A small limb-fitting workshop builds arms to order, each for one wearer. It needs a 3D-printed prosthetic arm for a right forearm that ends below the elbow, with a separate three-digit gripper for rougher work. The wearer holds cups, handles and small bottles, and must keep the grip at any elbow angle. The grip is worked by a button or a muscle sensor, and one switch must stop all motion. Use is indoors, dry, at 5 to 25 °C.

The workshop prints plastic parts on desktop machines that build up to 210 mm in any direction and cannot run soft filament. One person assembles with hand tools.

| Need | Target or limit |
|---|---|
| Volume | 10 sets a year |
| Materials and bought parts | €350 a set |
| Payload | 0.3 kg hand, 0.2 kg gripper |
| Force at each fingertip | at least 2 N |
| Other loads | 20 N on palm; 5 N on a fingertip; 10 N sideways on the little fingertip |
| Hand closing, empty | within 1 s |
| Held grip on one charge | 3 h |
| Mass, arm and gripper | 700 g |
| Limb end to fingertip | 320 mm |
| Forearm width | 85 mm |
| Motor case, even if control fails | 55 °C |
| Limb | 140 mm from elbow to end; 55 mm wide at elbow, 44 mm at end |
| Wearer's webbing | 25 mm at elbow, 38 mm near limb end |
| Charger and sensor | 2S balance plug (JST XH, 3-way); JST PH, 3-way |
| Gripper's mounting plate | four 3.5 mm screws, 30 × 30 mm |

# The design

**What the grip asks of one pull**

A fingertip pad lies up to 29 mm from the middle joint. There the line's lever is 5 mm with the finger straight and about 9 mm with it shut. Shut, 2 N needs (2 × 29 + 30 N mm of return spring) / 9 = 10 N a finger. Four fingers take 39 N, and the thumb takes up to an estimated 64% of the whole pull, so the total is near 109 N. I allow 150 N for friction, over about 25 mm of travel.

**Where the power comes from**

| Choice | Option | Result |
|---|---|---|
| Drive | Cable pulled by bending the elbow | Grip goes when the elbow straightens: fails |
| | A standard servo for each digit | Five 20 mm cases side by side are 100 mm, over the 85 mm width; staggered, their extra 260 g still takes the set past 700 g |
| | **One servo, all digits** | 65 g, one motor to buy |
| Its place | In the palm | Lengthwise, 40 mm case + 27 mm travel + 11 mm pull bar = 78 mm, and the cavity is 74 mm long; crosswise, the 40 × 37 mm case does not fit its round wrist end, 41 mm across |
| | **Under the wrist** | Case lies across the forearm |
| Joints | Soft bar as the only hinge | 6 × 2 mm over 6.7 mm: 12 × 25 × 4 / 6.7³ = 4 N/mm, so the line drags the joint off centre |
| | **Journals, with the bar as spring** | Plastic bears the pull; the bar only opens the joint |

The servo gives 1.05 N m while closing and turns 270°. A 25 mm travel needs a line radius of at least 5.3 mm; a 150 N pull allows at most 7 mm. I take 6 mm: 1.05 / 0.006 = 175 N, and 255° winds 26.7 mm.

**Letting five digits close on one object**

If all lines were knotted to one fixed bar, the first finger to touch would stop the rest. So one line serves two fingertips and slides through a half-round tunnel in a whippletree, and the bar tilts between the two pairs. A link joins bar and thumb, with levers of 5 and 8 mm when open. The thumb then has 38% of the pull and each finger about 26 N, after friction at the roller.

The wrist is cocked 11°, so the pull line turns in a trumpet of 30 mm radius in the servo bracket. At stall the pull is 3.2 / 0.006 = 533 N. The 1330 N braid keeps about 665 N at a knot.

**Finger joints that a printer can make**

Each digit has two moving segments; a finger's last joint is fixed in a bend. Greased hollow journals of 8.8 to 12 mm carry the pull round TPU bars 6 mm wide. Since the shop can't print soft filament, the bars are cut from strip. A 2 mm stainless rod through the knuckle prongs keeps all four fingers on.

Slack return lines run back to the spool. They only help a finger that sticks.

**A shell round the limb and the electrics**

The shell is about 290 mm long and the printers build 210 mm, so it is two halves, doweled and glued. Each stands on its seam face, the longer one 182 mm high. The limb has 155 mm between the elbow ears' holes and the electrics' rear wall. Ahead of that wall lie a 7.4 V, 1 Ah pack on a tray, the board under it, and a cover with the switches.

The strap slots that take load are 115 mm apart. With 20 N at the knuckles, 92 mm beyond the wrist, the front strap carries 20 × 343 / 115 = 60 N. Another pair of slots lies beside the electrics and takes no strap. A piece of cloth tape is stuck to the rear half.

**The gripper**

Two fingers share one axle and face a thumb. A 1 N m servo, run at 0.33 N m, winds the fingers' line at 4.2 mm radius: 79 N, shared by both. The line slips round a peg to even out. A second line from the finger pair closes the thumb, and elastic cords open the joints.

**Materials at ten sets a year**

A €1,000 mould for a single piece would add €100 a set in its first year. Nearly everything is therefore printed.

| Pieces | Material and process | What it asks of the shape |
|---|---|---|
| Shell, palm, digits, whippletree, link | PLA, filament printing | Line ways upright, or the load along the layers |
| Servo bracket, tray, cover | PETG, filament printing | Flat faces or spacers to stand on |
| Hinge bars, 10 in three sizes | TPU strip, cut | Plain section, slanted nose |
| Keeper rod | 304 wire, cut | Straight through hole |
| Gripper body and digits | PLA, filament printing | Pin seats in the finger pair reamed afterwards |
| Gripper horn | Resin printing | Fine spline teeth |
| Control board | FR4, two layers | A tab reaches the servo's plug |

Servos, spool, rollers, pack, switches, connectors, gel grips and screws are bought.

**Heat, wiring and stopping**

The controller must drop the hand servo to 0.2 A once it grips; gear and line friction then hold. That is 1.5 W over 60 cm² of case, or about 18 K of rise at 14 W/m²K. A 50 °C cut-out on each case opens the servo's red wire whatever the controller does. The main switch cuts both servos. The sensor, the charger and the gripper's extension lead each have a different keyed socket.

**Assembly and service**

1. Glue the shell; fit bracket, servo and spool.
2. Build board, cover, tray and pack as one unit. Slide it in; one screw holds it.
3. Fit the digits with their bars, then the keeper rod, and string the lines.
4. Seat the wrist ring on its key and drive two M5 screws.
5. Draw the pull line taut at the spool's clamp.
6. Build and string the gripper, and glue the coupler into its servo's plug.

To change a finger's knuckle bar, the keeper rod has to be driven out.

**Check against the brief**

| Target | Verdict |
|---|---|
| 10 a year | Met: no piece needs a mould |
| €350 | Not costed; served by one hand servo, printed pieces and cut strip. The parts list must be priced before release |
| 0.3 and 0.2 kg | To be tested |
| 2 N at each fingertip | To be tested. With the hand open, the ring finger has least: 26 N × 10 mm / 71 mm = 3.7 N before spring and friction. Not shown for the gripper: its 79 N also closes the thumb against its cord, so the force at its tips must still be worked out |
| 20 N on palm | 60 to 66 N on a strap, by where the load and the webbing lie; to be tested |
| 5 N on a fingertip | To be tested. Pushed back, it puts about 5 × 68 / 16 = 21 N on the knuckle's stop |
| 10 N sideways | To be tested: an outer prong of 4.9 mm would have an estimated 24 MPa in its corner, where the layers hold 25, and one poor print would snap and drop the cup. At 6.9 mm it has 24 × (4.9 / 6.9)² = 12 MPa, and before release it must bear the 10 N |
| Closing in 1 s | Met unloaded: 255 / 460 = 0.55 s |
| 3 h of grip | 1 Ah / 0.2 A = 5 h before the electronics' share; to be tested |
| 700 g | Estimated 550 to 615 g; to be weighed |
| 320 mm reach | Met: about 300 mm, as a 140 mm limb ends 15 mm behind the electrics' wall |
| 85 mm width | Met: 70 mm over the ears, about 75 mm with the tape |
| 55 °C | Cut-outs open at 50 °C; overshoot to be tested |
| Indoors, dry, 5 to 25 °C | At 25 °C the hand servo's case comes to about 25 + 18 = 43 °C; pack and TPU bars to be tried at 5 °C |
| Limb | Met: 155 mm long, about 60 mm between ears, 49 mm between the rails at its end |
| Webbing | Met: 27 mm elbow slots; 44 mm free at the front pair in use |
| Charger and sensor | Met: 3-way JST XH and 3-way JST PH, reached through the cover |
| Gripper's plate | Met: four pilots at 30 × 30 mm |
| One switch stops all | It cuts both servos; whether the gripper's cords then turn its servo back is to be tested, and if so they must be weaker |
| Grip at any elbow angle | Met: the drive does not use the elbow |
| Button or muscle sensor | Button and socket provided; to be tested with the controller's program |

Weak spots that remain:
- The little finger's outer prong, even at 6.9 mm, bends across its layers. If it fails under the 10 N, it must be made thicker.
- An empty hand uses nearly all of the spool's travel, so a stretched line must be drawn taut again.
- Battery life and normal heating depend on the controller's program, which is still to be written. Both stay open until it runs.

One that I have designed out: the gripper servo's own plug, when bare, also fits the hand servo's header, which carries up to 8.4 V and can burn out this 6 V servo. So the coupler that joins it to the extension lead is glued into that plug, which then can't go onto the header.

design.py (build123d, millimetres) builds the pieces and their assembly, and ends with product, the parts list, where each made piece names the folder of its shop programs. Its other words: bodies: what moves as one, the first standing still; joins: how the copies of a body hold; joints: a tree, each at 0 in the pose drawn; holds_by: the pair that keeps a setting, or hand, or load; lifted: off the floor for this move; flexible: thin and springy; stops: copies that meet at the end of a range; couples: gears, screws, belts and cables; cables: drawn only; order: each copy with the way it comes from, and how far; show: about six seconds of the product at work; flexes: a piece that bends as the hinge; in_place: wound, tied or threaded where it sits; yearly: how many are made in a year; spec: the ratings, loads, sizes and flows of such a product; drives: what moves each axis; tools: tool points with their payload. Part 1 of 4:

FILE: design.py
import functools
import math
from bisect import bisect
from collections import namedtuple
from itertools import accumulate

from build123d import *


# ---------------------------------------------------------------- where things lie
WRIST_HEIGHT, WRIST_DEVIATION, WRIST_ROLL = 30, 11, 20
ARM = Pos(-216, -91, 0) * Rot(0, 0, -25)  # x toward the hand, origin on the table under the wrist
HAND = ARM * Pos(0, 0, WRIST_HEIGHT) * Rot(0, 0, WRIST_DEVIATION) * Rot(WRIST_ROLL, 0, 0)  # y toward the thumb, z out of the back
GRIPPER = Pos(54, -96, 12.5) * Rot(0, 0, 32.5) * Rot(0, 6.3, 0)

PLAY = 0.4  # a side, between prints that move
FIT = 0.15  # a side, between prints that are pushed together
GLUE_GAP = 0.1  # a side, round the steel pins
LEAD_IN = 0.6  # at the mouths of seats and pockets
LINE_HOLE, MOUTH_R = 2.4, 3  # for the tendons, and the radius that they bend over where they leave the palm
THIN_LINE, THICK_LINE = 0.55, 1
PILOT, CLEAR = 2.3, 3.4  # holes for the 2.9 mm tapping screws, and for M3
MOUNT_PILOT, MOUNT_CLEAR = 2.8, 4  # for the 3.5 mm ones
EAR_SCREW_L, RIB_SCREW_L = 13, 16

# ---------------------------------------------------------------- forearm shell
SHELL_WALL, SHELL_BEVEL = 3, 0.7
# x, half width, height of the widest line, height of the crown
SHELL_ROWS = [(-295, 34, 28, 68), (-245, 33, 28, 67.5), (-200, 31.5, 28, 64.5), (-150, 29, 28, 60), (-105, 27, 29, 57.5),
              (-70, 26.5, 29, 57), (-42, 27.5, 28, 58), (-15, 30.5, 24, 59), (12, 32.5, 21, 60)]
SHELL_FULLNESS, SHELL_SKIRT = 2.2, 80
SHELL_EDGE = [(-245, 7), (-220, 7), (-192, 6), (-173, 7), (-162, 19.5), (-125, 24.5), (-72, 31), (-45, 33), (-28, 29), (-21, 16), (-18, 1), (1, 0)]
COLLAR_RIM = [(1, 0), (-1, 22), (3, 44), (9, 63)]
ELBOW_RIM = [(-238, 72), (-246, 50)]
SEAM_X, FLANGE, FLANGE_DEPTH, FLANGE_LOW = -100, 4, 4.5, 38
DOWEL_D, DOWEL_L, DOWEL_AT = 3, 6, [(-15, 46.5), (15, 46.5)]
# The limb lies between the elbow ears and the cover's rear wall. A 25 mm strap through the ears and a 38 mm one through the rear slots hold it, 115 mm apart:
# 20 N on the palm put 66 N at most on a strap. The front slots lie beside the electrics, and take no strap.
STRAP_SLOTS = [((-162, 30.5), (-110, 37), 5.5, 27.5), ((-90, 38.5), (-35, 39.5), 4.5, 24)]  # ends, width, and the y where the bevel starts
STRAP_WALL, STRAP_CORNER = (16, 40), 2
STRAP_HOLE, STRAP_HOLE_AT, STRAP_HOLE_BEVEL = 4.5, (-183, 13), 29
ELBOW_SLOT_AT, ELBOW_SLOT = (-251.5, 14.5), (27, 3)
RAIL_LINING = [(-195, 30), (-168, 24.5), (-104, 24.5), (-104, 30)]  # in plan: the wall is up to 5 mm thick along the rear slots
CORD_WINDOW_AT, CORD_WINDOW = (-234, 13.5), (8, 4.5)  # in the crown, beside the last cord guide
CROWN_LINE_AT, CROWN_LINE = (-1, -9.7), (17, 0.6, 0.4)  # scribed through the wrist screw's seat: length, width, depth
EAR_AT, EAR_R, EAR_HOLE, EAR_Y = (-272, 14), 10, 8, (27, 35)
EAR_NOSE, EAR_BLEND = [(-212, 20), (-202, 11), (-202, 7)], 1.2
GUIDES = [((-141, 18, 55), (-115, 18, 53.5), 8), ((-69, 18, 52), (-36, 18, 53), 6), ((-234, 19, 63), (-223, 19, 63), 6.5)]  # cord guides: ends, diameter
SADDLE_X, SADDLE_LOW = (-16, -1.5), 21  # its seat wraps 210 degrees of the wrist ring
RIB_X, RIB_LOW, RIB_SCREWS = (-29, -21), 32, [(-7, 41), (7, 41)]  # carries the servo bracket
RIB_KEY = (4, 5, 2.5)  # locates the bracket: length, width, depth in its notch
TAPE_X, TAPE_RUN, TAPE_T = -170, (-22, -3, -9), 0.5
TAPE_PATH = [(-21.6, 53), (-21, 59.5), (-23.5, 62.5), (-29, 54), (-35.5, 43), (-34.5, 37.5), (-28, 37)]  # the loose fold
TAPE_PATCH = [(-169.5, 35.5), (-169.5, 40), (-174, 48), (-172, 54.5), (-178, 54.5), (-190, 42), (-190, 29)]  # where it sticks

# ---------------------------------------------------------------- palm
RING_R, RING_BORE, RING_BACK, RING_PLAY = 26, 20.5, -9, 0.2
RING_KEY, RING_KEY_ANGLE = (3, 3), -40  # lines up the screw holes: length and width
SEAT_FLARE = (2, 13)  # where the collar's seat starts to widen, and its angle
LINE_GROOVE = [(12, -11.5, 22.5), (RING_BACK - 1, -11.5, 22.5), (-18, -6, 15)]  # in the collar, for the lines that cross the wrist's back
RING = Pos(0, -0.5, -2)
DECK, KNUCKLE_WALL_X = 1.5, 65
# x, near side, far side, palm side, back, fullness; the near side leaves the little finger's outer prong 6.9 mm thick at its corner
PALM_ROWS = [(RING_BACK - 18, -26.5, 25.5, -28, 24, 2), (0, -26.5, 25.5, -28, 24, 2), (8, -26, 26.5, -27.5, 24, 2), (21, -23, 32, -23, 24, 2),
             (32, -26.5, 39, -24, 25, 2.2), (45, -32, 45, -25, 27, 2.5), (60, -35, 49, -22, 26, 2.9), (76, -39, 50, -15, 20, 3.5), (93, -39.5, 49, -11, 15, 4.2), (111, -35.5, 46, -8, 12, 4.2)]
CAVITY_ROWS = [(RING_BACK - 1, -21, 20, -22.5, 18.5, 2), (0, -21, 20, -22.5, 18.5, 2), (8, -21, 21.5, -22, 19, 2), (21, -20, 29, -20, 21, 2),
               (32, -23, 35.5, -21, 22, 2.2), (45, -29, 42, -22, 24, 2.5), (60, -32, 46, -19, 23, 2.9), (70, -33, 47, -15, 19, 3.3)]
COVER_SEAM = [(20, 30), (22, 6), (30, 3.5), (KNUCKLE_WALL_X - 8, 3)]  # where the back is left open
RETURN_MOUTH = (68, 3)  # x, diameter
COVER_HOLES, COVER_HOLE_SEAT = [(72, -19), (72, 27)], (5.5, -13)  # counterbored from the palm side: diameter, height of the floor
WRIST_SCREWS = [(0, 31.5), (-80, 31)]  # angle from the back of the hand, radius of the seat
WRIST_SCREW_D, WRIST_SCREW_L, WRIST_HEAD_D, WRIST_HEAD_H = 5, 16, 10.5, 2.2
NUT_AF, NUT_H, NUT_COLLAR, NUT_SEAT = 8, 4.7, (7.5, 1.5), 23.5
THENAR_ROWS = [(-32, 6, 6, 7), (-21, 11.5, 10, 12.5), (-10, 12, 11, 15), (0, 9.3, 10.5, 15), (13, 8.8, 8.5, 11)]  # x, half width, height up and down
THUMB_CAP = 14.8  # radius of the wall round the thumb's heel
THUMB_BEND_AT, THUMB_OUTLET = -21, (43, 9, -18.5)  # its tendon's way through the ball of the thumb

# ---------------------------------------------------------------- digits
# root: x, y, z of the knuckle; turn: splay, droop, roll; length: to the middle joint; tongues: widths at the knuckle and the middle joint;
# crown: height over the knuckle; reach: of the palm's prongs; last, pad: x, z of the fixed last joint and of the tip's centre
# lever: depth under the root joint at which the tendon leaves the palm
Digit = namedtuple("Digit", "root turn length d tongues crown reach last pad tip_r bend lever")
DIGITS = {
    "Little": Digit((92, -28.5, 0), (-1.5, 3, 0), 31.5, 14, (7.5, 7), 11.5, 11, (15, -2.2), (23.5, -5.5), 6.1, 80, 8.5),
    "Ring": Digit((93.5, -8, 0), (2.5, 4.5, 0), 43, 16.2, (11, 8.5), 13.5, 14.5, (19, -4.2), (27, -11.5), 6.8, 80, 9.5),
    "Middle": Digit((92.5, 16, 0), (-1.5, 7.5, 0), 42, 17, (11.5, 9), 14.5, 15, (17.5, -6), (23, -16.5), 7, 80, 10.5),
    "Index": Digit((90.5, 37.5, 0), (-3, 21, 0), 35, 16.2, (12, 8.5), 14.5, 15, (15, -5.5), (20.5, -14.5), 6.8, 80, 12),
    "Thumb": Digit((46, 33, -29), (105, 25, -50), 32, 17, (9, 8), 9, 11, (14, 0), (23.5, -1), 7.8, 60, 9.5),  # it closes toward the index finger
}
FINGERS = ["Little", "Ring", "Middle", "Index"]
FIST = 87  # of the inner segments to the palm, when the fingertips reach it
HEEL_Z, NOSE = -3, 1.8  # the tongues overhang their joints as the open stops
HEEL_SLOPE = (3.5, 7, 1.2)  # starts at this height, runs so far, and ends so far under the crown
NAIL, NAIL_DEPTH = (10, 8), 0.3
# Each is keyed in the near cheek and at the far side of the tongue, and twists over the 7 to 12 mm between: 27 to 52% of shear when shut, at 10 to 30 N mm.
# preload: twist at the open stop
Bar = namedtuple("Bar", "t length preload")
BAR_W, JOINT_BAR, ROOT_BAR, SHORT_BAR = 6, Bar(2, 19, 24), Bar(2.5, 18, 32), Bar(2, 16, 20)
BAR_DRAWN = 1 / 3  # the bars are drawn flat as they are cut, turned by this share of their preload, and so press into both keys
BAR_NOSE = 30  # the end that goes in first is cut at this angle
BAR_GRIP, BAR_SLIDE = (0.2, -0.2), (0.4, 0.15)  # a key's width and height over the bar's: the cheek squeezes it, and it slides in the tongue
BAR_KEY, BAR_SEAT, BAR_ROOM = 1.6, 1.9, 6.8  # keyed lengths in the tongue and in the cheek; diameter of the bore that it twists in
BAR_THROAT = 40  # the bore closes in on a key as a V of this half angle, which turns the bar's nose by its preload as it goes in
BAR_LEAN, BAR_REACH, BAR_CRADLE = 40, 5, 5.6  # at the knuckles: slope of the open seats, the bar's length beyond the tongue's near side, width of the way for its free end
JOURNAL_D, JOURNAL_L, JOURNAL_PLAY, END_PLAY = 8.8, 1.6, 0.2, 0.3  # greased hollow journals round the bars bear the tendons' pull
KNUCKLE_GROOVE = 1.3  # at the knuckles the journals stand on the prongs, and run in grooves of this depth in the tongue
NEAR_JOURNAL_D, FAR_JOURNAL_D = 11, 12  # of those: the bar's seat cuts them open beside where the tongue bears
THUMB_JOURNAL_D = 10  # the thumb's tendon takes half of the whole pull
KEEPER_D, KEEPER_L, KEEPER_SLOT, KEEPER_HOOP = 2, 85, 2.7, 1.8  # a rod through the prongs and an arc in each tongue keeps the fingers on their journals
KEEPER = Pos(90.35, -37.8, -5.4) * Rot(0, 0, 1.3) * Rot(-90, 0, 0)  # z along the rod; its hole goes through, so that it can be driven out for a new bar
PRONG_RELIEF = (2, 4)  # the little finger's outer prong falls away from the tongue, so that a side load bears on its journal's end and not on its nose: from this x, at this angle
SHORT_REACH = 4  # of the bar in that prong: it ends against the wall that closes its seat and ties the nose to the palm
PRONG_HAUNCH = 120  # angle of the wedge that stiffens that prong over the keeper's hole, under the half of the bar that twists away from it
TENDON_DEPTH = 2.5  # of the tendon under a digit's palm side, where it comes to the guide bridge
MIDDLE_LEVER, BRIDGE_END, BRIDGE_R, LIP_R = 5, 9, 1.6, 1.2  # the bridge ends so far before the middle joint that the lever grows as it bends, and stays under the knuckle's
TIE_POCKET, TIE_BAR = (9, 4.5), 3.2
TREE_AT, TREE_L, TREE_W, TREE_T = (56, 4, -8), 42, 10, 5
TREE_PAIR, TREE_TURN = 11.5, 5.5  # one line serves two fingers, and slides round a half circle in the bar: its place and radius
TREE_EYE = (2.8 - TREE_W / 2, 0)
LINK_AT, LINK_ARC, LINK_W = (38, -1, -8), [(6, -7), (-1, -2), (-3, 6)], 9
TIE_HOLE, EYE_BLEND = 2, 1

# ---------------------------------------------------------------- standard hobby servo: 40.4 x 20 case, ear holes 49.5 x 10, 25-tooth spline
HOBBY_SERVO_CL = 40.4  # case length
HOBBY_SERVO_W = 20  # case width
HOBBY_SERVO_EARS = 54.5  # length over the ears
HOBBY_SERVO_ET = 2.5  # ear thickness
HOBBY_SERVO_HX = 49.5  # pitch of the ear holes along the case
HOBBY_SERVO_HY = 10  # pitch of the ear holes across the case; 0 if one hole an ear
HOBBY_SERVO_HOLE = 4.4  # ear hole
HOBBY_SERVO_UP = 10  # case top above the ears' underside
HOBBY_SERVO_DOWN = 26.7  # case bottom below the ears' underside
HOBBY_SERVO_AX = 10.1  # output's axis from the nearer end of the case
HOBBY_SERVO_BOSS = 13  # collar round the output, diameter
HOBBY_SERVO_BH = 1.6  # collar's height
HOBBY_SERVO_GEAR = 10  # second round cover beside the collar, diameter
HOBBY_SERVO_SPLINE = 5.9  # output spline's outer diameter
HOBBY_SERVO_TEETH = 25  # spline teeth
HOBBY_SERVO_SH = 3.8  # spline's height above the collar
HOBBY_SERVO_SCREW = 3  # horn screw's thread
HOBBY_SERVO_WIRE = 1.3  # width of one wire in the flat lead
SPLINE_FOOT = HOBBY_SERVO_UP + HOBBY_SERVO_BH
SPLINE_TOP = SPLINE_FOOT + HOBBY_SERVO_SH
SERVO_MID = HOBBY_SERVO_AX - HOBBY_SERVO_CL / 2
SERVO_HOLES = [(SERVO_MID + sx * HOBBY_SERVO_HX / 2, sy * HOBBY_SERVO_HY / 2) for sx in (-1, 1) for sy in (-1, 1)]
SERVO_WINDOW = (HOBBY_SERVO_CL + 0.6, HOBBY_SERVO_W + 0.6)
SCREW_SEAT, HORN_SCREW_L = SPLINE_TOP + 4, 8
SERVO_LEAD_Z, EAR_RIB = 4 - HOBBY_SERVO_DOWN, (1.4, 2.2)
GEAR_COVER, COLLAR_STEP = (18, 1.2), (10.6, 0.6)  # the raised part of the lid and the collar's upper ring: width and height
CUTOUT, CUTOUT_PITCH = (15, 7, 3.8), 3  # a bimetal cut-out lies on each servo's case, over the motor

# ---------------------------------------------------------------- sintered bush, the lines' roller
SINTERED_BUSH_BORE = 4  # shaft diameter; the bore is E7, so that it turns on an m6 pin
SINTERED_BUSH_OD = 8  # outside diameter
SINTERED_BUSH_L = 8  # length
SINTERED_BUSH_CH = 0.2  # chamfers

# ---------------------------------------------------------------- rocker switch, the main switch
ROCKER_SWITCH_L = 15  # rim length, in front of the panel
ROCKER_SWITCH_W = 10.5  # rim width
ROCKER_SWITCH_RIM = 1.5  # rim thickness
ROCKER_SWITCH_CUT_L = 13.5  # cut-out length
ROCKER_SWITCH_CUT_W = 8.5  # cut-out width
ROCKER_SWITCH_PANEL_MIN = 0.8  # thinnest panel
ROCKER_SWITCH_PANEL_MAX = 2  # thickest panel
ROCKER_SWITCH_DEPTH = 10.5  # body depth behind the panel's front, without the tabs
ROCKER_SWITCH_TILT = 11  # tilt of the rocker to either side
ROCKER_SWITCH_TAB_W = 2.8  # width of the push-on tabs
ROCKER_SWITCH_TAB_L = 6  # length of the tabs
ROCKER_SWITCH_TABS = [[0, 0], [5, 0]]  # tabs' places, x and y

# ---------------------------------------------------------------- push button, the grip button
PANEL_PUSH_BUTTON_BARREL = 12  # barrel thread, major diameter
PANEL_PUSH_BUTTON_HEAD = 14  # head diameter
PANEL_PUSH_BUTTON_HEAD_H = 1.5  # head height
PANEL_PUSH_BUTTON_BUTTON = 9  # button diameter
PANEL_PUSH_BUTTON_RAISE = 0.3  # how far the button stands above the head
PANEL_PUSH_BUTTON_TRAVEL = 1.5  # button travel
PANEL_PUSH_BUTTON_THREAD_L = 12  # threaded length behind the panel's front
PANEL_PUSH_BUTTON_DEPTH = 18  # depth behind the panel's front, without the tabs
PANEL_PUSH_BUTTON_TABS = [[-2.5, 0], [2.5, 0]]  # tabs' places, x and y
PANEL_PUSH_BUTTON_TAB_L = 5  # tab length
PANEL_PUSH_BUTTON_NUT = 14  # nut across flats
PANEL_PUSH_BUTTON_PANEL = 2  # panel thickness for which the nut is drawn
PANEL_PUSH_BUTTON_RING = []  # diameter of the light ring, on lit sizes

SERVO_AT = (-40, 10, HOBBY_SERVO_W / 2)
SERVO_IN_ARM = Plane(SERVO_AT, x_dir=(0, 1, 0), z_dir=(-1, 0, 0)).location
SERVO_TURN = 255  # of its 270 degrees; the empty hand is shut at about 250, and the rest takes up the lines' stretch
BRACKET_T, BRACKET_TOP, BRACKET_NECK = RIB_X[0] - SERVO_AT[0], 46, 13
SPOOL_R, DRUM_R = 9.6, 5.5
SPOOL_Z = (12, 12.8, 16, 20, 22.4, 23.2)  # flange, pull groove over the spline, flange with the line's clamp, return groove, flange
CLAMP_D, CLAMP_L, CLAMP_HOLE = 3, 3, 1.6  # the pull line is drawn taut through the flange, behind two dead turns, and a set screw holds it
CLAMP_Z, LINE_R = (SPOOL_Z[2] + SPOOL_Z[3]) / 2, DRUM_R + THICK_LINE / 2
PULL_X, RETURN_X = (SERVO_AT[0] - (SPOOL_Z[k] + SPOOL_Z[k + 1]) / 2 for k in (1, 3))
PULL_Y, RETURN_Y = SERVO_AT[1] - LINE_R, SERVO_AT[1] + LINE_R
ROLLER_D, ROLLER_L, GUIDE_PIN_D, GUIDE_PIN_L = SINTERED_BUSH_OD, SINTERED_BUSH_L, SINTERED_BUSH_BORE, 26
OVER_ROLLER = (ROLLER_D + THICK_LINE) / 2
GUIDE_PIN_AT = (PULL_X + OVER_ROLLER, 24.5)
LINE_Z, LINE_SLOT = GUIDE_PIN_AT[1] + OVER_ROLLER, 3
FAIRLEAD_R = 30  # the pull line turns toward the palm over this radius, in a trumpet through the bracket's plate
NOSE_Y, NOSE_Z, NOSE_WALL = (-5.5, 23), (20.3, 30.5), 1.5  # the bracket's nose carries the pin, in a blind bore
LEAD_NOTCH = (-9, 5, 2)  # for the servo's lead: y, width, height
TENDON_TRAVEL = math.radians(SERVO_TURN) * LINE_R

BOARD_X, BOARD_W, BOARD_T, BOARD_Z, BOARD_HOLE = (-112.5, -66.5), 41, 1.6, 33, 3.2
BOARD_TAB = (-52.4, 9)  # reaches past the spool to the hand servo's plug: its end and its inner edge
BOARD_OUTLINE = [(BOARD_X[0], -BOARD_W / 2), (BOARD_X[1], -BOARD_W / 2), (BOARD_X[1], BOARD_TAB[1]), BOARD_TAB, (BOARD_TAB[0], BOARD_W / 2), (BOARD_X[0], BOARD_W / 2)]
BOARD_IN_ARM = Pos(0, 0, BOARD_Z) * Rot(180, 0, 0)  # parts face down, into the cover
BOARD_SCREWS = [(x, y) for x in (-88, -71.5) for y in (-17.3, 17.3)]  # the front two hold the cover as well
BOARD_SCREW_L = 9.5
HEADER_AT = (-54.6, 15)  # the hand servo's: the only place on the board that a servo's plug fits
PIN_PITCH, PLUG = 2.54, (2.6, 7.8, 14)
# place on the board, pins, pitch, hole, size of the housing, offset of its middle from the pins, turn on the board
Socket = namedtuple("Socket", "at pins pitch hole size offset turn", defaults=[0])
PANEL_SOCKET = Socket((-106, 3.6), 4, 2, 0.75, (9.9, 4.5, 6), -0.55)  # JST PH
CHARGE_SOCKET = Socket((-106.3, 12.5), 3, 2.5, 0.95, (9.9, 5.75, 7), -0.5)  # JST XH, as 2S balance chargers have it
SENSOR_SOCKET = Socket((-96.3, 17), 3, 2, 0.75, (7.9, 4.5, 6), -0.55)  # JST PH, as muscle sensors have it: its keyed shroud takes no servo's or charger's plug
LEAD_SOCKET = Socket((-69.4, -7.8), 3, 2, 0.8, (8, 3.65, 6), -0.33, -90)  # Molex Micro-Latch, for the gripper's extension lead: its plug doesn't fit the hand servo's header
BATTERY_SOCKET = Socket((-105, -12), 4, 3, 1.02, (9.65, 9.9, 7.4), 4)  # Micro-Fit 3.0, side entry, on the board's back
BATTERY_PEG, BATTERY_PLUG = (4.32, 3), (6.85, 14, 6.2)
SOCKET_TAIL = BOARD_T + 0.5  # cropped, as the battery's plug passes over them
SOCKET_FLOOR, MATED_H = 1.5, 8  # a top-entry socket's floor and its plug's top, over the board
SOCKET_ROOM = 1  # in the cover's window, at each end of a socket
STATUS_LED = (-92.5, 11.5)
TRAY_Z, TRAY_T, TRAY_W, TRAY_RIM = 37, 1.6, 44, 6
BOSS_D, BOSS_TOP, TONGUE = 6, 41.5, (3, 16)  # the tray's tongue lies in a slot of the servo bracket
BATTERY, BATTERY_X = (52, 29, 14.5), -66.5  # two 14500 cells side by side
BATTERY_PAD = (40, 8, 3)  # the shell's crown squeezes it by a quarter
COVER_X, COVER_W, COVER_WALL, COVER_TOP = (-117, -64.5), 45, 1.6, 35.2
COVER_EDGE, COVER_SLOPE, COVER_LOW, COVER_STEP = 29.5, 37.5, 5, 25.5  # the floor falls from the near edge to its lowest; under the board's tab it is level
BULKHEAD_T, POST_D, POST_T = 4, 9, 2  # the cover's rear wall closes the shell, and the limb ends behind it
COVER_SCREW_Z, COVER_SCREW_L, COVER_SCREW_SEAT, INSERT_D, INSERT_L, LUG_D = 51.5, 8, 1.8, 4, 5.7, 7.4
ROCKER_AT, BUTTON_AT = (-107, 17), (-93, 20.5)  # x, z in the cover's wall on the thumb's side, ahead of the straps
TIE_X, TIE_STRAP, TIE_HEAD = -79, (2.5, 1), (4.7, 5, 3.6)  # ties the extension lead to the cover's lower edge
TIE_LOOP = [(18, COVER_LOW - 1.3), (COVER_W / 2, COVER_LOW - 1.3), (COVER_W / 2, COVER_LOW + 4), (18, COVER_LOW + 4)]

# ---------------------------------------------------------------- gripper
G_HALF, G_BASE, G_FRONT, G_REAR, G_CORNER = 23.5, 23.5, -7, 113, (98, 10.5)
G_LUG, G_POCKET_X, G_FLOOR, G_NOSE_R, G_BLEND = 7, 14, 10, 7, 0.6
G_CHEEK_X, G_TOP, G_TOP_HALF, G_CHEEK_R = (15, 48), 67.5, 16.8, 13
G_BRIDGE_X, G_BRIDGE_LOW, G_THUMB_LUG = 23, 49, (9, 16)
G_SERVO_AT = (93, 0, 27)
G_ROLLER, G_ROLLER_BOSS, G_THUMB_RETURN_Z = (41, 29.5), 11, 64.5  # all lines run over one roller
G_CHEEK_BLEND, G_LUG_BLEND = 1.2, 1
G_MOUNT_AT, G_MOUNT_PITCH = 40, 30  # four holes in the underside take 3.5 mm screws from a wrist plate or a bench
G_STRAP_SLOT = (88, 12, 2.4, 10)
G_CUTOUT_AT, G_WIRE_WAY = (81, 5.5), (3, 8)  # x, z of the cut-out's lead end; width and height of the groove for its leads
AXLE_D, AXLE_FLATS, AXLE_STUB = 7, 5, 4  # the flats pass the lugs' slots only at the fitting angle
G_ROOT, G_ROOT_DROOP, G_ROOT_FIT = (3, 11.5), 26, 78
G_FINGER_Y, G_INNER_L, G_INNER_W, G_INNER_H, G_TONGUE = 9.7, 42, 12.6, 14.5, 5.5
G_OUTER_D, G_OUTER_L, G_OUTER_TILT, G_KINK, G_TIP_L, G_TIP_D = 15, 25, 3, 6, 42, 13
G_DRUM, G_WEB, G_WEB_EYE = 8.5, (10.5, 3), 6.3  # the bar between the fingers winds the thumb's line, which is tied to a web in front of it
G_PIN_D, G_PIN_L, G_PIN_BLIND, G_PIN_PRESS = 3, 35, 6, 0.02  # one pin for both outer joints, pressed into the tongues, which are reamed in line; its end stands out for pliers
G_TIE_BAR, CORD_D, CORD_HOLE, KNOT_POCKET = 4, 2, 2.6, 5.5
G_CORD_KNOTS = {"inner": 9, "outer": 17, "thumb": 13}  # x of the pockets for the elastic cords' knots
G_STOP_R, G_STOP_ANGLE, G_STOP_PLAY = 7, 30, 1  # lug on each tongue, which runs in a notch of the outer finger
G_FORK_R, G_FORK_ROOM = 5.9, 5.5  # radii of the fork's cheeks, and of the room for the tongue between them
G_CORD_SLIT = 1.4  # opens the cord's way where it meets the stop's notch
G_RAMP = 9  # leads the lines out onto the round root, so that their lever stays the same
G_THUMB_ROOT, G_THUMB_D, G_THUMB_RISE, G_THUMB_L, G_THUMB_KINK, G_THUMB_FIT = (9, 57), 17, 40, 33, 15, 55
GRIP_BORE = 12.5  # stretched over the tip
GRIP_PROFILE = [(1.2, 8.2), (11, 7.9), (23, 8.9), (34, 8.5), (43.8, 0)]
GRIP_FAN_AT, GRIP_RIBS, GRIP_RIB = (27, -4), range(28, 130, 10), (1, 0.6)  # the ribs fan out from that point: their angles, width and height
HORN_DRUM, HORN_GROOVE = 7.8, 2.4  # the lines wind in a groove under the head
HORN_HUB, HORN_HEAD, HORN_Z, HORN_L, HORN_PEG, HORN_TURN = 12, 14, (12.2, 18.3, 22), 20, 13, -32
PEG_NECK, PEG_FOOT, HORN_RISE = 4, 5.4, 0.6  # the head stands so far above the arm
G_SERVO_RANGE, G_RATIOS = (-90, 90), {"root": 0.39, "outer": 0.21, "thumb": 0.21}


# ---------------------------------------------------------------- helpers
def oval(half, up, down, n, count):
    """A closed section in the YZ plane, through count points. n: 2 is an ellipse, 4 is nearly square."""
    turns = [math.radians(k - 90) for k in range(361)]
    power = lambda v: math.copysign(abs(v) ** (2 / n), v)
    fine = [Vector(0, half * power(math.cos(t)), (up if math.sin(t) > 0 else down) * power(math.sin(t))) for t in turns]
    run = [0, *accumulate((b - a).length for a, b in zip(fine, fine[1:]))]
    spots = [(bisect(run, s := run[-1] * k / count) - 1, s) for k in range(count)]
    points = [fine[i] + (fine[i + 1] - fine[i]) * ((s - run[i]) / (run[i + 1] - run[i])) for i, s in spots]
    return Wire([Edge.make_spline(points, periodic=True, parameters=list(range(count + 1)))])


def even(rows, count):
    """Rows at even steps, on curves that pass through the given ones and never overshoot them."""
    steps = [math.dist(a[:4], b[:4]) for a, b in zip(rows, rows[1:])]
    rates = [[(v - u) / h for u, v in zip(a, b)] for a, b, h in zip(rows, rows[1:], steps)]
    slopes = [rates[0], *([2 * p * q / (p + q) if p * q > 0 else 0 for p, q in zip(a, b)] for a, b in zip(rates, rates[1:])), rates[-1]]
    for i in range(count):
        s, k = i * sum(steps) / (count - 1), 0
        while k < len(steps) - 1 and s > steps[k]:
            s, k = s - steps[k], k + 1
        t, h = s / steps[k], steps[k]
        yield [(1 + 2 * t) * (1 - t) ** 2 * a + t * (1 - t) ** 2 * h * p + t * t * (3 - 2 * t) * b + t * t * (t - 1) * h * q for a, b, p, q in zip(rows[k], rows[k + 1], slopes[k], slopes[k + 1])]


def skin(rows, around=12, along=12):
    """A smooth solid through rows of x, y, z, half width, height up, height down, fullness and tilt."""
    return Solid.make_loft([Pos(x, y, z) * Rot(0, tilt, 0) * oval(half, up, down, n, around) for x, y, z, half, up, down, n, tilt in even(rows, along)])


def side(frame=Location(), y=0):
    """The plane for a side view in that frame: sketch x is x, sketch y is z, and it looks along -y."""
    return Plane(frame * Plane.XZ.offset(-y).location)


def outline(points, radii=None):
    """A polygon with rounded corners; radii go by the corner's number."""
    with BuildSketch(mode=Mode.PRIVATE) as sketch:
        with BuildLine():
            Polyline(*points, close=True)
        make_face()
        for k, radius in (radii or {}).items():
            fillet(sketch.vertices().sort_by_distance((*points[k], 0))[0], radius)
    return sketch.sketch


def sector(radius, angle):
    """A slice of a circle, centred on the x axis."""
    reach = 2 * radius * math.tan(math.radians(angle / 2))
    with BuildSketch(mode=Mode.PRIVATE) as slice_:
        Circle(radius)
        add(outline([(0, 0), (2 * radius, -reach), (2 * radius, reach)]), mode=Mode.INTERSECT)
    return slice_.sketch


def rod(a, b, d):
    a, b = Vector(a), Vector(b)
    return Solid.make_cylinder(d / 2, (b - a).length, Plane(a, z_dir=b - a))


def bore(a, b, d, past):
    """A rod that runs on past both points, to cut a hole that opens cleanly."""
    run = (Vector(b) - Vector(a)).normalized() * past
    return rod(Vector(a) - run, Vector(b) + run, d)


def lead_in(shape, plane, length=LEAD_IN + 0.2):
    """A funnel that widens from that shape along the plane's normal."""
    return extrude(plane * shape, amount=length, taper=-35, mode=Mode.PRIVATE)


def rectangle(width, height):
    return Face.make_rect(width, height)


def disc(d):
    return Face(Wire.make_circle(d / 2))


def at(frame, x=0, y=0, z=0):
    return [round(v, 3) for v in (frame * Pos(x, y, z)).position]


def way(frame, x=0, y=0, z=0):
    return [round(v, 6) for v in ((frame * Pos(x, y, z)).position - frame.position).normalized()]


# ---------------------------------------------------------------- forearm
@functools.cache
def shell_form(wall):
    return skin([(x, 0, mid, half - wall, top - mid - wall, SHELL_SKIRT - wall, SHELL_FULLNESS, 0) for x, half, mid, top in SHELL_ROWS], 20)


def shell_profile():
    points = [*SHELL_EDGE, *COLLAR_RIM[1:], (0, 80), *ELBOW_RIM]
    return outline(points, {3: 4, 4: 10, 5: 150, 6: 150, 7: 40, 8: 14, 9: 40, 11: 1, 12: 60, 13: 80, 17: 40})


def slab(x0, x1, low):
    return Solid.make_box(x1 - x0, 100, 100, Plane((x0, -50, low)))


def shell_half(x0, x1, flange, thickenings=(), linings=()):
    """What both halves have: the wall, the flange at the seam with its dowel holes, the strap slots and the cord guides."""
    with BuildPart() as half:
        add(shell_form(0))
        with BuildSketch(side()):
            add(shell_profile())
            with Locations(((x0 + x1) / 2, 0)):
                Rectangle(x1 - x0, 200, mode=Mode.INTERSECT)
        extrude(amount=50, both=True, mode=Mode.INTERSECT)
        chamfer([edge for edge in half.faces().filter_by(GeomType.BSPLINE).edges() if abs(edge.center().X - SEAM_X) > 0.1], SHELL_BEVEL)
        for solid in thickenings:
            add(solid)
        guides = [g for g in GUIDES if x0 < g[0][0] < x1]
        for a, b, d in guides:
            guide = rod(a, b, d)
            add(guide.fillet(d / 4, guide.edges().filter_by(GeomType.CIRCLE)))
        room = shell_form(SHELL_WALL) - (slab(*flange, FLANGE_LOW) - shell_form(SHELL_WALL + FLANGE_DEPTH))
        add(room.cut(*linings) if linings else room, mode=Mode.SUBTRACT)
        for a, b, d in guides:
            add(rod(Vector(a) + (-6, 0.8, 0.8), Vector(b) + (6, 0.8, 0.8), LINE_HOLE), mode=Mode.SUBTRACT)
        for a, b, width, bevel in STRAP_SLOTS:
            a, b = Vector(a), Vector(b)
            if x0 < a.X < x1:
                with BuildSketch(mode=Mode.PRIVATE) as slot:
                    with Locations((a + b) / 2):
                        RectangleRounded((b - a).length + 2, width, STRAP_CORNER, rotation=math.degrees(math.atan2(b.Y - a.Y, b.X - a.X)))
                for hand in (-1, 1):
                    extrude(side(y=hand * STRAP_WALL[0]) * slot.sketch_local, amount=STRAP_WALL[1] - STRAP_WALL[0], dir=(0, hand, 0), mode=Mode.SUBTRACT)
                bevelled = lead_in(slot.sketch_local, side(y=-bevel), 4)
                add([bevelled, bevelled.mirror(Plane.XZ)], mode=Mode.SUBTRACT)
        inward = math.copysign(1, x0 + x1 - 2 * SEAM_X)
        for y, z in DOWEL_AT:
            add(rod((SEAM_X, y, z), (SEAM_X + inward * (DOWEL_L / 2 + 0.2), y, z), DOWEL_D + 2 * GLUE_GAP), mode=Mode.SUBTRACT)
            add(lead_in(disc(DOWEL_D + 2 * GLUE_GAP), Plane((SEAM_X + inward * LEAD_IN, y, z), z_dir=(-inward, 0, 0))), mode=Mode.SUBTRACT)
    return half.part


def wrist_screw_frame(angle, radius):
    return RING * Rot(angle, 0, 0) * Pos(0, 0, radius)


def make_forearm_front():
    hand = ARM.inverse() * HAND
    key = Pos(RIB_X[0] - RIB_KEY[0], 0, BRACKET_TOP - RIB_KEY[2]) * Box(RIB_KEY[0] + 1, RIB_KEY[1], 20, align=(Align.MIN, Align.CENTER, Align.MIN))
    pads = [hand * wrist_screw_frame(angle, 0) * rod((0, 0, 0), (0, 0, 50), 10) for angle, _ in WRIST_SCREWS]
    with BuildPart() as front:
        add(shell_half(SEAM_X, 20, (SEAM_X - 1, SEAM_X + FLANGE), linings=[slab(*SADDLE_X, SADDLE_LOW), slab(*RIB_X, RIB_LOW), key, *pads]))
        seat, (flare_x, flare) = RING_R + RING_PLAY, SEAT_FLARE
        with BuildSketch(Plane(hand * RING)):  # the wrist ring's seat, and the way for the lines behind it, which ends at the rib: its flat face seats the bracket's screws
            add(outline([(RING_BACK - 13, 0), (RING_BACK - 13, RING_BORE), (RING_BACK, RING_BORE), (RING_BACK, seat), (flare_x, seat), (flare_x + 20, seat + 20 * math.tan(math.radians(flare))), (flare_x + 20, 0)]))
        add(revolve(axis=Axis.X.located(hand * RING), mode=Mode.PRIVATE) - slab(*RIB_X, 0), mode=Mode.SUBTRACT)
        with BuildSketch(Plane(hand * wrist_screw_frame(RING_KEY_ANGLE, RING_BORE + 1))):  # the ring's key
            length, half = RING_KEY[0] - 0.3, RING_KEY[1] / 2
            with Locations((RING_BACK, 0)):
                add(outline([(-1, -half), (length - LEAD_IN, -half), (length, LEAD_IN - half), (length, half - LEAD_IN), (length - LEAD_IN, half), (-1, half)]))
        extrude(amount=seat - RING_BORE)
        for a, b in zip(LINE_GROOVE, LINE_GROOVE[1:]):
            add(hand * bore(a, b, LINE_HOLE, 0.8), mode=Mode.SUBTRACT)
        with BuildSketch(Plane.XY.offset(FLANGE_LOW)):
            with Locations(CROWN_LINE_AT):
                Rectangle(*CROWN_LINE[:2])
        add(extrude(amount=30, mode=Mode.PRIVATE) - shell_form(CROWN_LINE[2]), mode=Mode.SUBTRACT)
        for angle, radius in WRIST_SCREWS:
            with BuildSketch(Plane(hand * wrist_screw_frame(angle, radius))):
                Circle(WRIST_HEAD_D / 2 + 0.3)
            extrude(amount=6, mode=Mode.SUBTRACT)
            with BuildSketch(Plane(hand * wrist_screw_frame(angle, radius))):
                Circle(WRIST_SCREW_D / 2 + 0.25)
            extrude(amount=-12, mode=Mode.SUBTRACT)
        with BuildSketch(Plane.YZ.offset(RIB_X[0])):
            with Locations(*RIB_SCREWS):
                Circle(MOUNT_CLEAR / 2)
        extrude(amount=RIB_X[1] - RIB_X[0], mode=Mode.SUBTRACT)
    return front.part


def make_forearm_rear():
    x, z = EAR_AT
    with BuildPart() as ears:
        with BuildSketch(side(y=EAR_Y[0]), side(y=-EAR_Y[1])):
            add(outline([(x, z + EAR_R), *EAR_NOSE, (x, z - EAR_R)], {1: 6}))
            with Locations(EAR_AT):
                Circle(EAR_R)
        extrude(amount=EAR_Y[0] - EAR_Y[1])
        fillet([edge for edge in ears.edges().filter_by(Plane.XZ) if abs(edge.center().Y) > EAR_Y[1] - 1], EAR_BLEND)
    with BuildPart() as rails:
        with BuildSketch():
            add(outline(RAIL_LINING))
            mirror(about=Plane.XZ)
        extrude(amount=COVER_SCREW_Z)
    wall = COVER_X[0] + BULKHEAD_T  # the cover bears on the flange, and is screwed to a lug of it
    lug = rod((wall, 0, COVER_SCREW_Z), (SEAM_X + 1, 0, COVER_SCREW_Z), LUG_D)
    with BuildPart() as rear:
        add(shell_half(-300, SEAM_X, (wall, SEAM_X + 1), thickenings=ears.part.solids(), linings=[lug, *rails.part.solids()]))
        add(rod((wall, 0, COVER_SCREW_Z), (wall + INSERT_L + 1.3, 0, COVER_SCREW_Z), INSERT_D), mode=Mode.SUBTRACT)
        with BuildSketch(side()):
            with Locations(EAR_AT):
                Circle(EAR_HOLE / 2)
            with Locations(ELBOW_SLOT_AT):
                SlotOverall(*ELBOW_SLOT)
            with Locations(STRAP_HOLE_AT):
                Circle(STRAP_HOLE / 2)
        extrude(amount=50, both=True, mode=Mode.SUBTRACT)
        bevel = lead_in(Pos(*STRAP_HOLE_AT) * disc(STRAP_HOLE), side(y=-STRAP_HOLE_BEVEL), 3)
        add([bevel, bevel.mirror(Plane.XZ)], mode=Mode.SUBTRACT)
        with BuildSketch(Plane.XY.offset(COVER_SCREW_Z)):
            with Locations(CORD_WINDOW_AT):
                SlotOverall(*CORD_WINDOW)
        extrude(amount=20, mode=Mode.SUBTRACT)
    return rear.part


def make_cloth_tape():
    with BuildPart() as tape:
        with BuildSketch(Plane.YZ.offset(TAPE_X)):
            with BuildLine():
                Spline(*TAPE_PATH)
                offset(amount=TAPE_T / 2)
            make_face()
        extrude(amount=Vector(TAPE_RUN).length, dir=TAPE_RUN)
        patch = extrude(side() * outline(TAPE_PATCH), amount=50, dir=(0, -1, 0), mode=Mode.PRIVATE)
        add(patch & shell_form(-TAPE_T))
        add(shell_form(0), mode=Mode.SUBTRACT)
    return tape.part


# ---------------------------------------------------------------- hand
def knuckle(name):
    """The frame of a digit's root joint in the hand: x along the digit, y its axis."""
    digit = DIGITS[name]
    splay, droop, roll = digit.turn
    return Pos(*digit.root) * Rot(0, 0, splay) * Rot(0, droop, 0) * Rot(roll, 0, 0)


def middle_joint(name):
    return knuckle(name) * Pos(DIGITS[name].length, 0, 0)


def tendon_z(name):
    return TENDON_DEPTH - DIGITS[name].d / 2


def heel_length(name):
    return {"Little": 14, "Thumb": 10.5}.get(name, 16)


def heel_z(name, x):
    """The underside of the heel at x: it lies parallel to the deck."""
    return HEEL_Z + (x * math.tan(math.radians(DIGITS[name].turn[1])) if name in FINGERS else 0)


def root_bar(name):
    return SHORT_BAR if name == "Little" else ROOT_BAR


def journal_d(name):
    """Of the journals that stand on an inner segment."""
    return JOURNAL_D if name in FINGERS else THUMB_JOURNAL_D


def bar_reach(name):
    return SHORT_REACH if name == "Little" else BAR_REACH


def root_seat(name):
    """The frame of the torsion bar's seat at a digit's root: x across the bar, which is keyed to the palm at -y."""
    return Rot(0, -BAR_LEAN - DIGITS[name].turn[1], 0) if name in FINGERS else Rot(180, 0, 0)


def keeper_place(name):
    """Radius and angle at which the keeper rod crosses a finger's tongue."""
    a, b = (Vector(at(knuckle(name).inverse() * KEEPER, 0, 0, z)) for z in (0, KEEPER_L))
    p = a + (b - a) * (a.Y / (a.Y - b.Y))
    return math.hypot(p.X, p.Z), math.degrees(math.atan2(p.Z, p.X))


def rim(name):
    """Radius of the round end of a finger's tongue, outside the keeper's arc. The tendon runs over it."""
    return keeper_place(name)[0] + KEEPER_SLOT / 2 + KEEPER_HOOP


def shoulder_back(name, z=0):
    """The back of the room that a digit swings in, at height z. The thumb's leans forward, and is its closed stop."""
    digit = DIGITS[name]
    back, bend = -digit.d / 2 - PLAY - 0.2, math.radians(digit.bend)
    return back if name in FINGERS else max(back, -(digit.d / 2 + 0.05 + z * math.cos(bend)) / math.sin(bend))


def shoulder_floor(name):
    """The corners of that back, from the top down."""
    back, bend = shoulder_back(name, 20), math.radians(DIGITS[name].bend)
    knee = [] if name in FINGERS else [(back, -(DIGITS[name].d / 2 + 0.05 + back * math.sin(bend)) / math.cos(bend))]
    return [*knee, (shoulder_back(name, -30), -30)]


def slot_back(name, z):
    """The back of the slot for a digit's tongue."""
    return -rim(name) - PLAY if name in FINGERS else shoulder_back(name, z)


def bar_section(bar, fit):
    return rectangle(BAR_W + fit[0], bar.t + fit[1])


def twist_room(frame, bar, fit, key, past):
    """The bore that a bar twists in, from its key at y = key to y = past. It closes in on the key as a V."""
    narrow = (bar.t + fit[1]) / 2
    wide = narrow + abs(past - key) * math.tan(math.radians(BAR_THROAT))
    with BuildPart(mode=Mode.PRIVATE) as room:
        with BuildSketch(Plane.YZ):
            add(outline([(key, -narrow), (key, narrow), (past, wide), (past, -wide)]))
        extrude(amount=BAR_ROOM, both=True)
        add(bore((0, key, 0), (0, past, 0), BAR_ROOM, 1), mode=Mode.INTERSECT)
    return frame * room.part


def tongue_key(frame, bar, half):
    """What a bar takes out of a tongue whose faces lie at -half and half: its bore, and at the far side its key."""
    return [twist_room(frame, bar, BAR_SLIDE, half - BAR_KEY, -half - 1), extrude(side(frame, half + 1) * bar_section(bar, BAR_SLIDE), amount=2 * half, mode=Mode.PRIVATE)]


def journals(frame, d, tongue):
    with BuildPart(mode=Mode.PRIVATE) as pair:
        add(rod((0, -tongue / 2 - JOURNAL_L, 0), (0, tongue / 2 + JOURNAL_L, 0), d))
        chamfer(pair.edges().filter_by(GeomType.CIRCLE), 0.3)
    return frame * pair.part


def journal_groove(frame, d, y0, y1):
    """It is open toward -x."""
    with BuildPart(mode=Mode.PRIVATE) as groove:
        with BuildSketch(side(frame, y1)):
            with Locations((-10, 0)):
                SlotCenterToCenter(20, d + 2 * JOURNAL_PLAY)
        extrude(amount=y1 - y0)
    return groove.part


def fork_seat(frame, d, bar, tongue, half):
    """What a joint takes out of a fork whose outer faces lie at -half and half: the journals' grooves, the bar's key in the near cheek, and room for its free end in the far one."""
    floor, key = tongue / 2 + JOURNAL_L + END_PLAY, bar_section(bar, BAR_GRIP)
    return [journal_groove(frame, d, -floor, floor), frame * rod((0, 0, 0), (0, half + 1, 0), BAR_ROOM), extrude(side(frame) * key, amount=half + 1, mode=Mode.PRIVATE),
            lead_in(key, side(frame, 0.3 - half)), lead_in(key, side(frame * Rot(0, 0, 180), floor + 0.3))]

def knuckle_seat(name):
    """The journals on a finger's two prongs, and what the bar takes out of them and the deck: its key in the near prong, and a cradle for its free end in the far one."""
    frame, bar, half = knuckle(name) * root_seat(name), root_bar(name), DIGITS[name].tongues[0] / 2
    face, near = half - KNUCKLE_GROOVE + END_PLAY, -half - bar_reach(name) - END_PLAY
    under_deck = Solid.make_box(200, 200, 30, Plane((0, -100, DECK - 30)))
    stubs = [frame * rod((0, hand * face, 0), (0, hand * (half + 2), 0), d) & under_deck for hand, d in ((-1, NEAR_JOURNAL_D), (1, FAR_JOURNAL_D))]
    width, height = (BAR_W + BAR_GRIP[0]) / 2, (bar.t + BAR_GRIP[1]) / 2
    with BuildPart(mode=Mode.PRIVATE) as room:
        add(twist_room(Location(), bar, BAR_GRIP, BAR_SEAT - half - bar_reach(name), 0))
        if name == "Little":
            with BuildSketch(side()):  # the outer prong's haunch
                with Locations(Location((-bar.t / 2, -height), 180 + PRONG_HAUNCH / 2)):
                    add(sector(BAR_ROOM, PRONG_HAUNCH))
            extrude(amount=-near, mode=Mode.SUBTRACT)
        with BuildSketch(side()):
            add(outline([(-width, -height), (11, -height), (11, 2 * height), (DECK, 2 * height), (0, height), (-width, height)]))
        extrude(amount=-near - (END_PLAY if name == "Little" else 0))
        with BuildSketch(side()):
            Circle(BAR_ROOM / 2)
            Rectangle(11, BAR_CRADLE, align=(Align.MIN, Align.CENTER))
        extrude(amount=-near - bar.length - 2 * END_PLAY)
    return stubs, frame * room.part


def hand_form(rows, along=12):
    """Round about the ring's axis at the wrist, and widest at z = 0 beyond it."""
    return skin([(x, (y0 + y1) / 2, (z := RING.position.Z if x < 10 else 0), (y1 - y0) / 2, z1 - z, z - z0, n, 0) for x, y0, y1, z0, z1, n in rows], 20, along)


def nose_room(name):
    """What a digit sweeps in front of the round noses of its prongs."""
    digit = DIGITS[name]
    back = shoulder_back(name, 20)
    near, far = {"Little": (14, 10), "Middle": (14, 10.5), "Index": (11.5, 16), "Thumb": (20, 20)}.get(name, (14, 14))
    with BuildPart(mode=Mode.PRIVATE) as room:
        with BuildSketch(side(knuckle(name), far)):
            add(outline([*shoulder_floor(name), (30, -30), (30, 20), (0, 20), (0, 0), (back, 0)]))
            Circle(digit.reach, mode=Mode.SUBTRACT)
            if name in FINGERS:
                with Locations((back + 0.3, -0.5 - math.sqrt(digit.reach ** 2 - back ** 2))):  # relief in the sharp corner
                    Circle(1.2)
                add(outline([(digit.reach - 9, 9), (digit.reach + 2, -2), (digit.reach + 2, 9)]))
        extrude(amount=near + far)
    return room.part


def make_palm():
    with BuildPart() as palm:
        add(hand_form(PALM_ROWS, 21))
        add(knuckle("Thumb") * skin([(x, 0, 0, half, up, down, 2.3, 0) for x, half, up, down in THENAR_ROWS]) - nose_room("Thumb"))
        with BuildSketch(side()):  # the open back and the deck of the knuckles
            add(outline([*COVER_SEAM, (KNUCKLE_WALL_X + 1, DECK), (120, DECK), (120, 30)], {1: 4, 2: 7}))
        extrude(amount=70, both=True, mode=Mode.SUBTRACT)
        cavity = split(hand_form(CAVITY_ROWS), Plane.YZ.offset(KNUCKLE_WALL_X), Keep.BOTTOM, mode=Mode.PRIVATE)
        add(cavity - knuckle("Thumb") * Rot(90, 0, 0) * Solid.make_sphere(THUMB_CAP), mode=Mode.SUBTRACT)
        with BuildSketch(Plane(RING)):  # the ring's end face and lead-in
            add(outline([(RING_BACK - 20, 0), (RING_BACK, 0), (RING_BACK, RING_R - 0.8), (RING_BACK + 4, RING_R + 3.2), (RING_BACK - 20, RING_R + 3.2)]))
        revolve(axis=Axis.X.located(RING), mode=Mode.SUBTRACT)
        with BuildSketch(Plane(wrist_screw_frame(RING_KEY_ANGLE, RING_BORE - 2))):  # notch for the collar's key
            with Locations((RING_BACK, 0)):
                Rectangle(2 * RING_KEY[0], RING_KEY[1] + 2 * FIT)
        extrude(amount=10, mode=Mode.SUBTRACT)
        for name, digit in DIGITS.items():
            frame, back, cheek = knuckle(name), slot_back(name, HEEL_Z), digit.tongues[0] / 2 + PLAY
            heel = heel_length(name) + 0.6
            swing = math.hypot(heel, heel_z(name, -heel)) + 0.5
            with BuildSketch(side(frame)):  # slot for the tongue, with the ledge that its heel stops on
                add(outline([(-heel, heel_z(name, -heel)), (back, heel_z(name, back)), (slot_back(name, -30), -30), (30, -30), (30, swing), (-swing / 2, swing), (-swing, swing / 2), (-swing, heel_z(name, -heel) / 2)], None if name in FINGERS else {5: 0.8 * swing, 6: 0.6 * swing}))
            extrude(amount=cheek, both=True, mode=Mode.SUBTRACT)
            if name == "Little":
                with BuildSketch(Plane(frame)):  # the outer prong's relief
                    with Locations(Location((PRONG_RELIEF[0], -cheek), -PRONG_RELIEF[1])):
                        Rectangle(digit.reach, cheek, align=Align.MIN)
                extrude(amount=digit.reach, both=True, mode=Mode.SUBTRACT)
            if name in FINGERS:
                stubs, room = knuckle_seat(name)
                add(stubs)
                add(room, mode=Mode.SUBTRACT)
            else:  # through both cheeks, so that a worn bar can be pushed out
                for cut in fork_seat(frame * Rot(0, 0, 180), journal_d(name), root_bar(name), digit.tongues[0], THENAR_ROWS[3][1] + 0.3):
                    add(cut, mode=Mode.SUBTRACT)
            add(tendon_mouth(name), mode=Mode.SUBTRACT)
            add(finger_way(name) if name in FINGERS else thumb_way(), mode=Mode.SUBTRACT)
        for name in FINGERS:
            add(nose_room(name), mode=Mode.SUBTRACT)
            add(bore(*return_way(name), TIE_HOLE, 1.5), mode=Mode.SUBTRACT)
        add(KEEPER * bore((0, 0, 0), (0, 0, KEEPER_L), KEEPER_D + 2 * GLUE_GAP, 4), mode=Mode.SUBTRACT)
        with BuildSketch(Plane.XY.offset(DECK)):  # mouths of the return lines' holes
            with Locations(*[(RETURN_MOUTH[0], DIGITS[name].root[1]) for name in FINGERS]):
                Circle(RETURN_MOUTH[1] / 2)
        extrude(amount=-3.6, mode=Mode.SUBTRACT)
        with BuildSketch(Plane.XY.offset(DECK)):
            with Locations(*COVER_HOLES):
                Circle(TIE_HOLE / 2)
        extrude(amount=-20, mode=Mode.SUBTRACT)
        with BuildSketch(Plane.XY.offset(COVER_HOLE_SEAT[1])):
            with Locations(*COVER_HOLES):
                Circle(COVER_HOLE_SEAT[0] / 2)
        extrude(amount=-6, mode=Mode.SUBTRACT)
        for angle, _ in WRIST_SCREWS:
            with BuildSketch(Plane(wrist_screw_frame(angle, NUT_SEAT))) as pocket:
                RegularPolygon(NUT_AF / 2 + GLUE_GAP, 6, major_radius=False, rotation=30)
            extrude(amount=-6, mode=Mode.SUBTRACT)
            add(lead_in(pocket.sketch_local, Plane(wrist_screw_frame(angle, RING_BORE + LEAD_IN) * Rot(180, 0, 0)), 2), mode=Mode.SUBTRACT)
            with BuildSketch(Plane(wrist_screw_frame(angle, NUT_SEAT))):
                Circle(WRIST_SCREW_D / 2 + 0.25)
            extrude(amount=6, mode=Mode.SUBTRACT)
    return palm.part


def throat(name):
    """The narrowest place of the rounded mouth where a tendon leaves the palm; x along the digit."""
    z = -DIGITS[name].lever
    return knuckle(name) * Pos(slot_back(name, z) - 0.75 * MOUTH_R, 0, z)


def tendon_mouth(name):
    """Rounded on both sides of its throat."""
    behind, ahead = -0.65 * MOUTH_R, 0.85 * MOUTH_R
    radius = lambda x: LINE_HOLE / 2 + MOUTH_R - math.sqrt(MOUTH_R ** 2 - x ** 2)
    with BuildPart(mode=Mode.PRIVATE) as mouth:
        with BuildSketch():
            with BuildLine():
                ThreePointArc(*[(x, radius(x)) for x in (behind, 0, ahead)])
                Polyline((ahead, radius(ahead)), (ahead + 2, radius(ahead)), (ahead + 2, 0), (behind, 0), (behind, radius(behind)))
            make_face()
        revolve(axis=Axis.X)
    return throat(name) * mouth.part


def tree_leg(name):
    """Where a finger's tendon leaves the whippletree, from the bar's middle."""
    pair, leg = divmod(FINGERS.index(name), 2)
    return (2 * pair - 1) * TREE_PAIR + (2 * leg - 1) * TREE_TURN


def finger_way(name):
    """A fan through the knuckle wall: the tendon runs straight from its throat to the whippletree, wherever that is."""
    start = throat(name) * Pos(-0.55 * MOUTH_R, 0, 0)
    legs = [Vector(TREE_AT) + (TREE_W / 2 - travel, tree_leg(name), 0) for travel in (0, TENDON_TRAVEL)]
    a, b = [start.position + (leg - start.position) * ((KNUCKLE_WALL_X - 0.5 - start.position.X) / (leg.X - start.position.X)) for leg in legs]
    with BuildPart(mode=Mode.PRIVATE) as fan:
        with BuildSketch(Plane(start * Plane.YZ.location)):
            RectangleRounded(LINE_HOLE + 0.8, LINE_HOLE + 0.8, 1.4)
        with BuildSketch(Plane((a + b) / 2, x_dir=(0, 1, 0), z_dir=(1, 0, 0))):
            RectangleRounded(abs(a.Y - b.Y) + LINE_HOLE + 1.2, abs(a.Z - b.Z) + LINE_HOLE + 0.8, 1.4)
        loft(ruled=True)
    return fan.part


def thumb_path():
    """Of the thumb's tendon, from its throat round one wide bend into the palm's cavity."""
    return Edge.make_bezier(at(throat("Thumb"), -0.4), at(knuckle("Thumb"), THUMB_BEND_AT, 0, -DIGITS["Thumb"].lever), THUMB_OUTLET)


def thumb_way():
    path = thumb_path()
    return sweep(Plane(path @ 0, z_dir=path % 0) * disc(LINE_HOLE + 0.2), path, mode=Mode.PRIVATE)


def return_way(name):
    """From the deck down to a finger's heel."""
    x = -heel_length(name) - 0.6
    return (RETURN_MOUTH[0] + 0.5, DIGITS[name].root[1], DECK - 2.4), at(knuckle(name), x, 0, heel_z(name, x) + 1.6)


def inner_segment(name):
    digit = DIGITS[name]
    r, length, crown = digit.d / 2, digit.length, digit.crown
    root_w, tip_w = digit.tongues
    heel, nose, waist = heel_length(name), r + NOSE, root_w / 2 + 1.3
    belly = r + 1 if name in FINGERS else r  # the thumb's has a flat, which lands on the closed stop
    rows = [(-heel - 1, waist, crown + 1), (-3, waist, crown + 0.5), (digit.reach - 4, r - 0.8, (crown + r) / 2 + 0.5), ((digit.reach + length) / 2, r, r + 0.6), (length, r - 0.1, r - 0.1), (length + nose + 1, r - 0.3, r - 1.6)]
    with BuildPart() as segment:
        add(skin([(x, 0, 0, half, up, r + 0.1 - min(x, 0) * 0.5, 2.3, 0) for x, half, up in rows]))
        with BuildSketch(side(y=LINE_HOLE / 2)):  # the tendon's groove, less the hub and the bridge with rounded ends that it runs over
            low, high, end = tendon_z(name) - THIN_LINE / 2, -MIDDLE_LEVER - THIN_LINE / 2, length - BRIDGE_END
            start = -3 if name in FINGERS else -r
            add(outline([(start, -MIDDLE_LEVER), (4, -MIDDLE_LEVER), (digit.reach - 2, low + TIE_HOLE), (end, high + TIE_HOLE), (length + 2 * r, high + TIE_HOLE), (length + 2 * r, -20), (start, -20)]))
            add(outline([(digit.reach, low), (end, high), (end, -21), (digit.reach, -21)], {0: BRIDGE_R, 1: BRIDGE_R}), mode=Mode.SUBTRACT)
            with Locations((length, 0)):
                Circle(MIDDLE_LEVER - THIN_LINE / 2, mode=Mode.SUBTRACT)
        extrude(amount=LINE_HOLE, mode=Mode.SUBTRACT)
        with BuildSketch(side()):  # side view: heel, round ends of the tongues, nose
            add(outline([(-heel, heel_z(name, -heel)), (0, HEEL_Z), (0, -belly), (length, -belly), (length, 0), (length + r - 0.5, 0), (length + nose, 4), (length + nose, 20), (0, 20), (HEEL_SLOPE[1] - heel, crown - HEEL_SLOPE[2]), (-heel, HEEL_SLOPE[0])]))
            Circle(r - 0.2)
            with Locations((length, 0)):
                Circle(r - 0.5)
        extrude(amount=12, both=True, mode=Mode.INTERSECT)
        with BuildSketch(Plane((-heel, 0, HEEL_SLOPE[0]), x_dir=(0, 1, 0), z_dir=(HEEL_SLOPE[1], 0, crown - HEEL_SLOPE[2] - HEEL_SLOPE[0]))):  # the heel's slope is crowned
            with Locations((0, 0.2 - waist)):
                Rectangle(4 * waist, 2 * waist, align=(Align.CENTER, Align.MIN))
                Circle(waist, mode=Mode.SUBTRACT)
        extrude(amount=crown + 3, both=True, mode=Mode.SUBTRACT)
        with BuildSketch(side(y=-root_w / 2), side(y=root_w / 2 + 8)):  # room for the palm's prongs
            Circle(digit.reach + PLAY + 0.2)
            with Locations((-15, 0)):
                Rectangle(30, 50)
        extrude(amount=8, mode=Mode.SUBTRACT)
        with BuildSketch(side(y=-tip_w / 2), side(y=tip_w / 2 + 8)):  # room for the fork, straight and bent
            with Locations((length, 0)):
                Circle(r + PLAY + 0.2)
                Rectangle(30, 50, align=(Align.MIN, Align.CENTER))
                Rectangle(30, 2 * (r + PLAY + 0.2), align=(Align.MIN, Align.CENTER), rotation=-digit.bend)
        extrude(amount=8, mode=Mode.SUBTRACT)
        root, tip = root_seat(name), Pos(length, 0, 0)
        if name in FINGERS:
            (radius, angle), half = keeper_place(name), root_w / 2 - KNUCKLE_GROOVE
            with BuildSketch(side()):  # the hoop round the keeper's arc
                Circle(rim(name))
                Rectangle(2 * heel, heel, align=(Align.CENTER, Align.MAX), mode=Mode.INTERSECT)
            extrude(amount=root_w / 2, both=True)
            with BuildSketch(side()):
                SlotArc(Edge.make_circle(radius, start_angle=angle - 3, end_angle=angle + digit.bend + 3), KEEPER_SLOT)
            extrude(amount=root_w, both=True, mode=Mode.SUBTRACT)
            with BuildSketch(side(y=-half), side(y=half + root_w)):  # the grooves for the prongs' journals open into that arc
                with Locations(Location((0, 0), angle + digit.bend / 2)):
                    add(sector(radius, digit.bend + 6))
            extrude(amount=root_w, mode=Mode.SUBTRACT)
            add([journal_groove(root, FAR_JOURNAL_D, half, root_w), journal_groove(root, NEAR_JOURNAL_D, -root_w, -half)], mode=Mode.SUBTRACT)
        else:
            half = root_w / 2 + JOURNAL_L
            add(journals(root, journal_d(name), root_w))
        add(journals(tip, journal_d(name), tip_w))
        for cut in (*tongue_key(Rot(0, root_bar(name).preload, 0) * root, root_bar(name), half), *tongue_key(tip * Rot(0, -JOINT_BAR.preload, 0), JOINT_BAR, tip_w / 2 + JOURNAL_L)):
            add(cut, mode=Mode.SUBTRACT)
        if name in FINGERS:  # eye for the return line
            add(bore((-heel, 0, heel_z(name, -heel) + 4), (-heel + 4, 0, heel_z(name, -heel + 4)), TIE_HOLE, 2), mode=Mode.SUBTRACT)
    return segment.part


def tie_frame(name):
    """On the palm side of an outer segment, where its tendon is tied."""
    (x, z), r = DIGITS[name].last, DIGITS[name].tip_r
    return Pos(x, 0, z) * Rot(0, math.degrees(math.atan2(-z, x - 6)), 0) * Pos(2.5, 0, 2.2 - r)
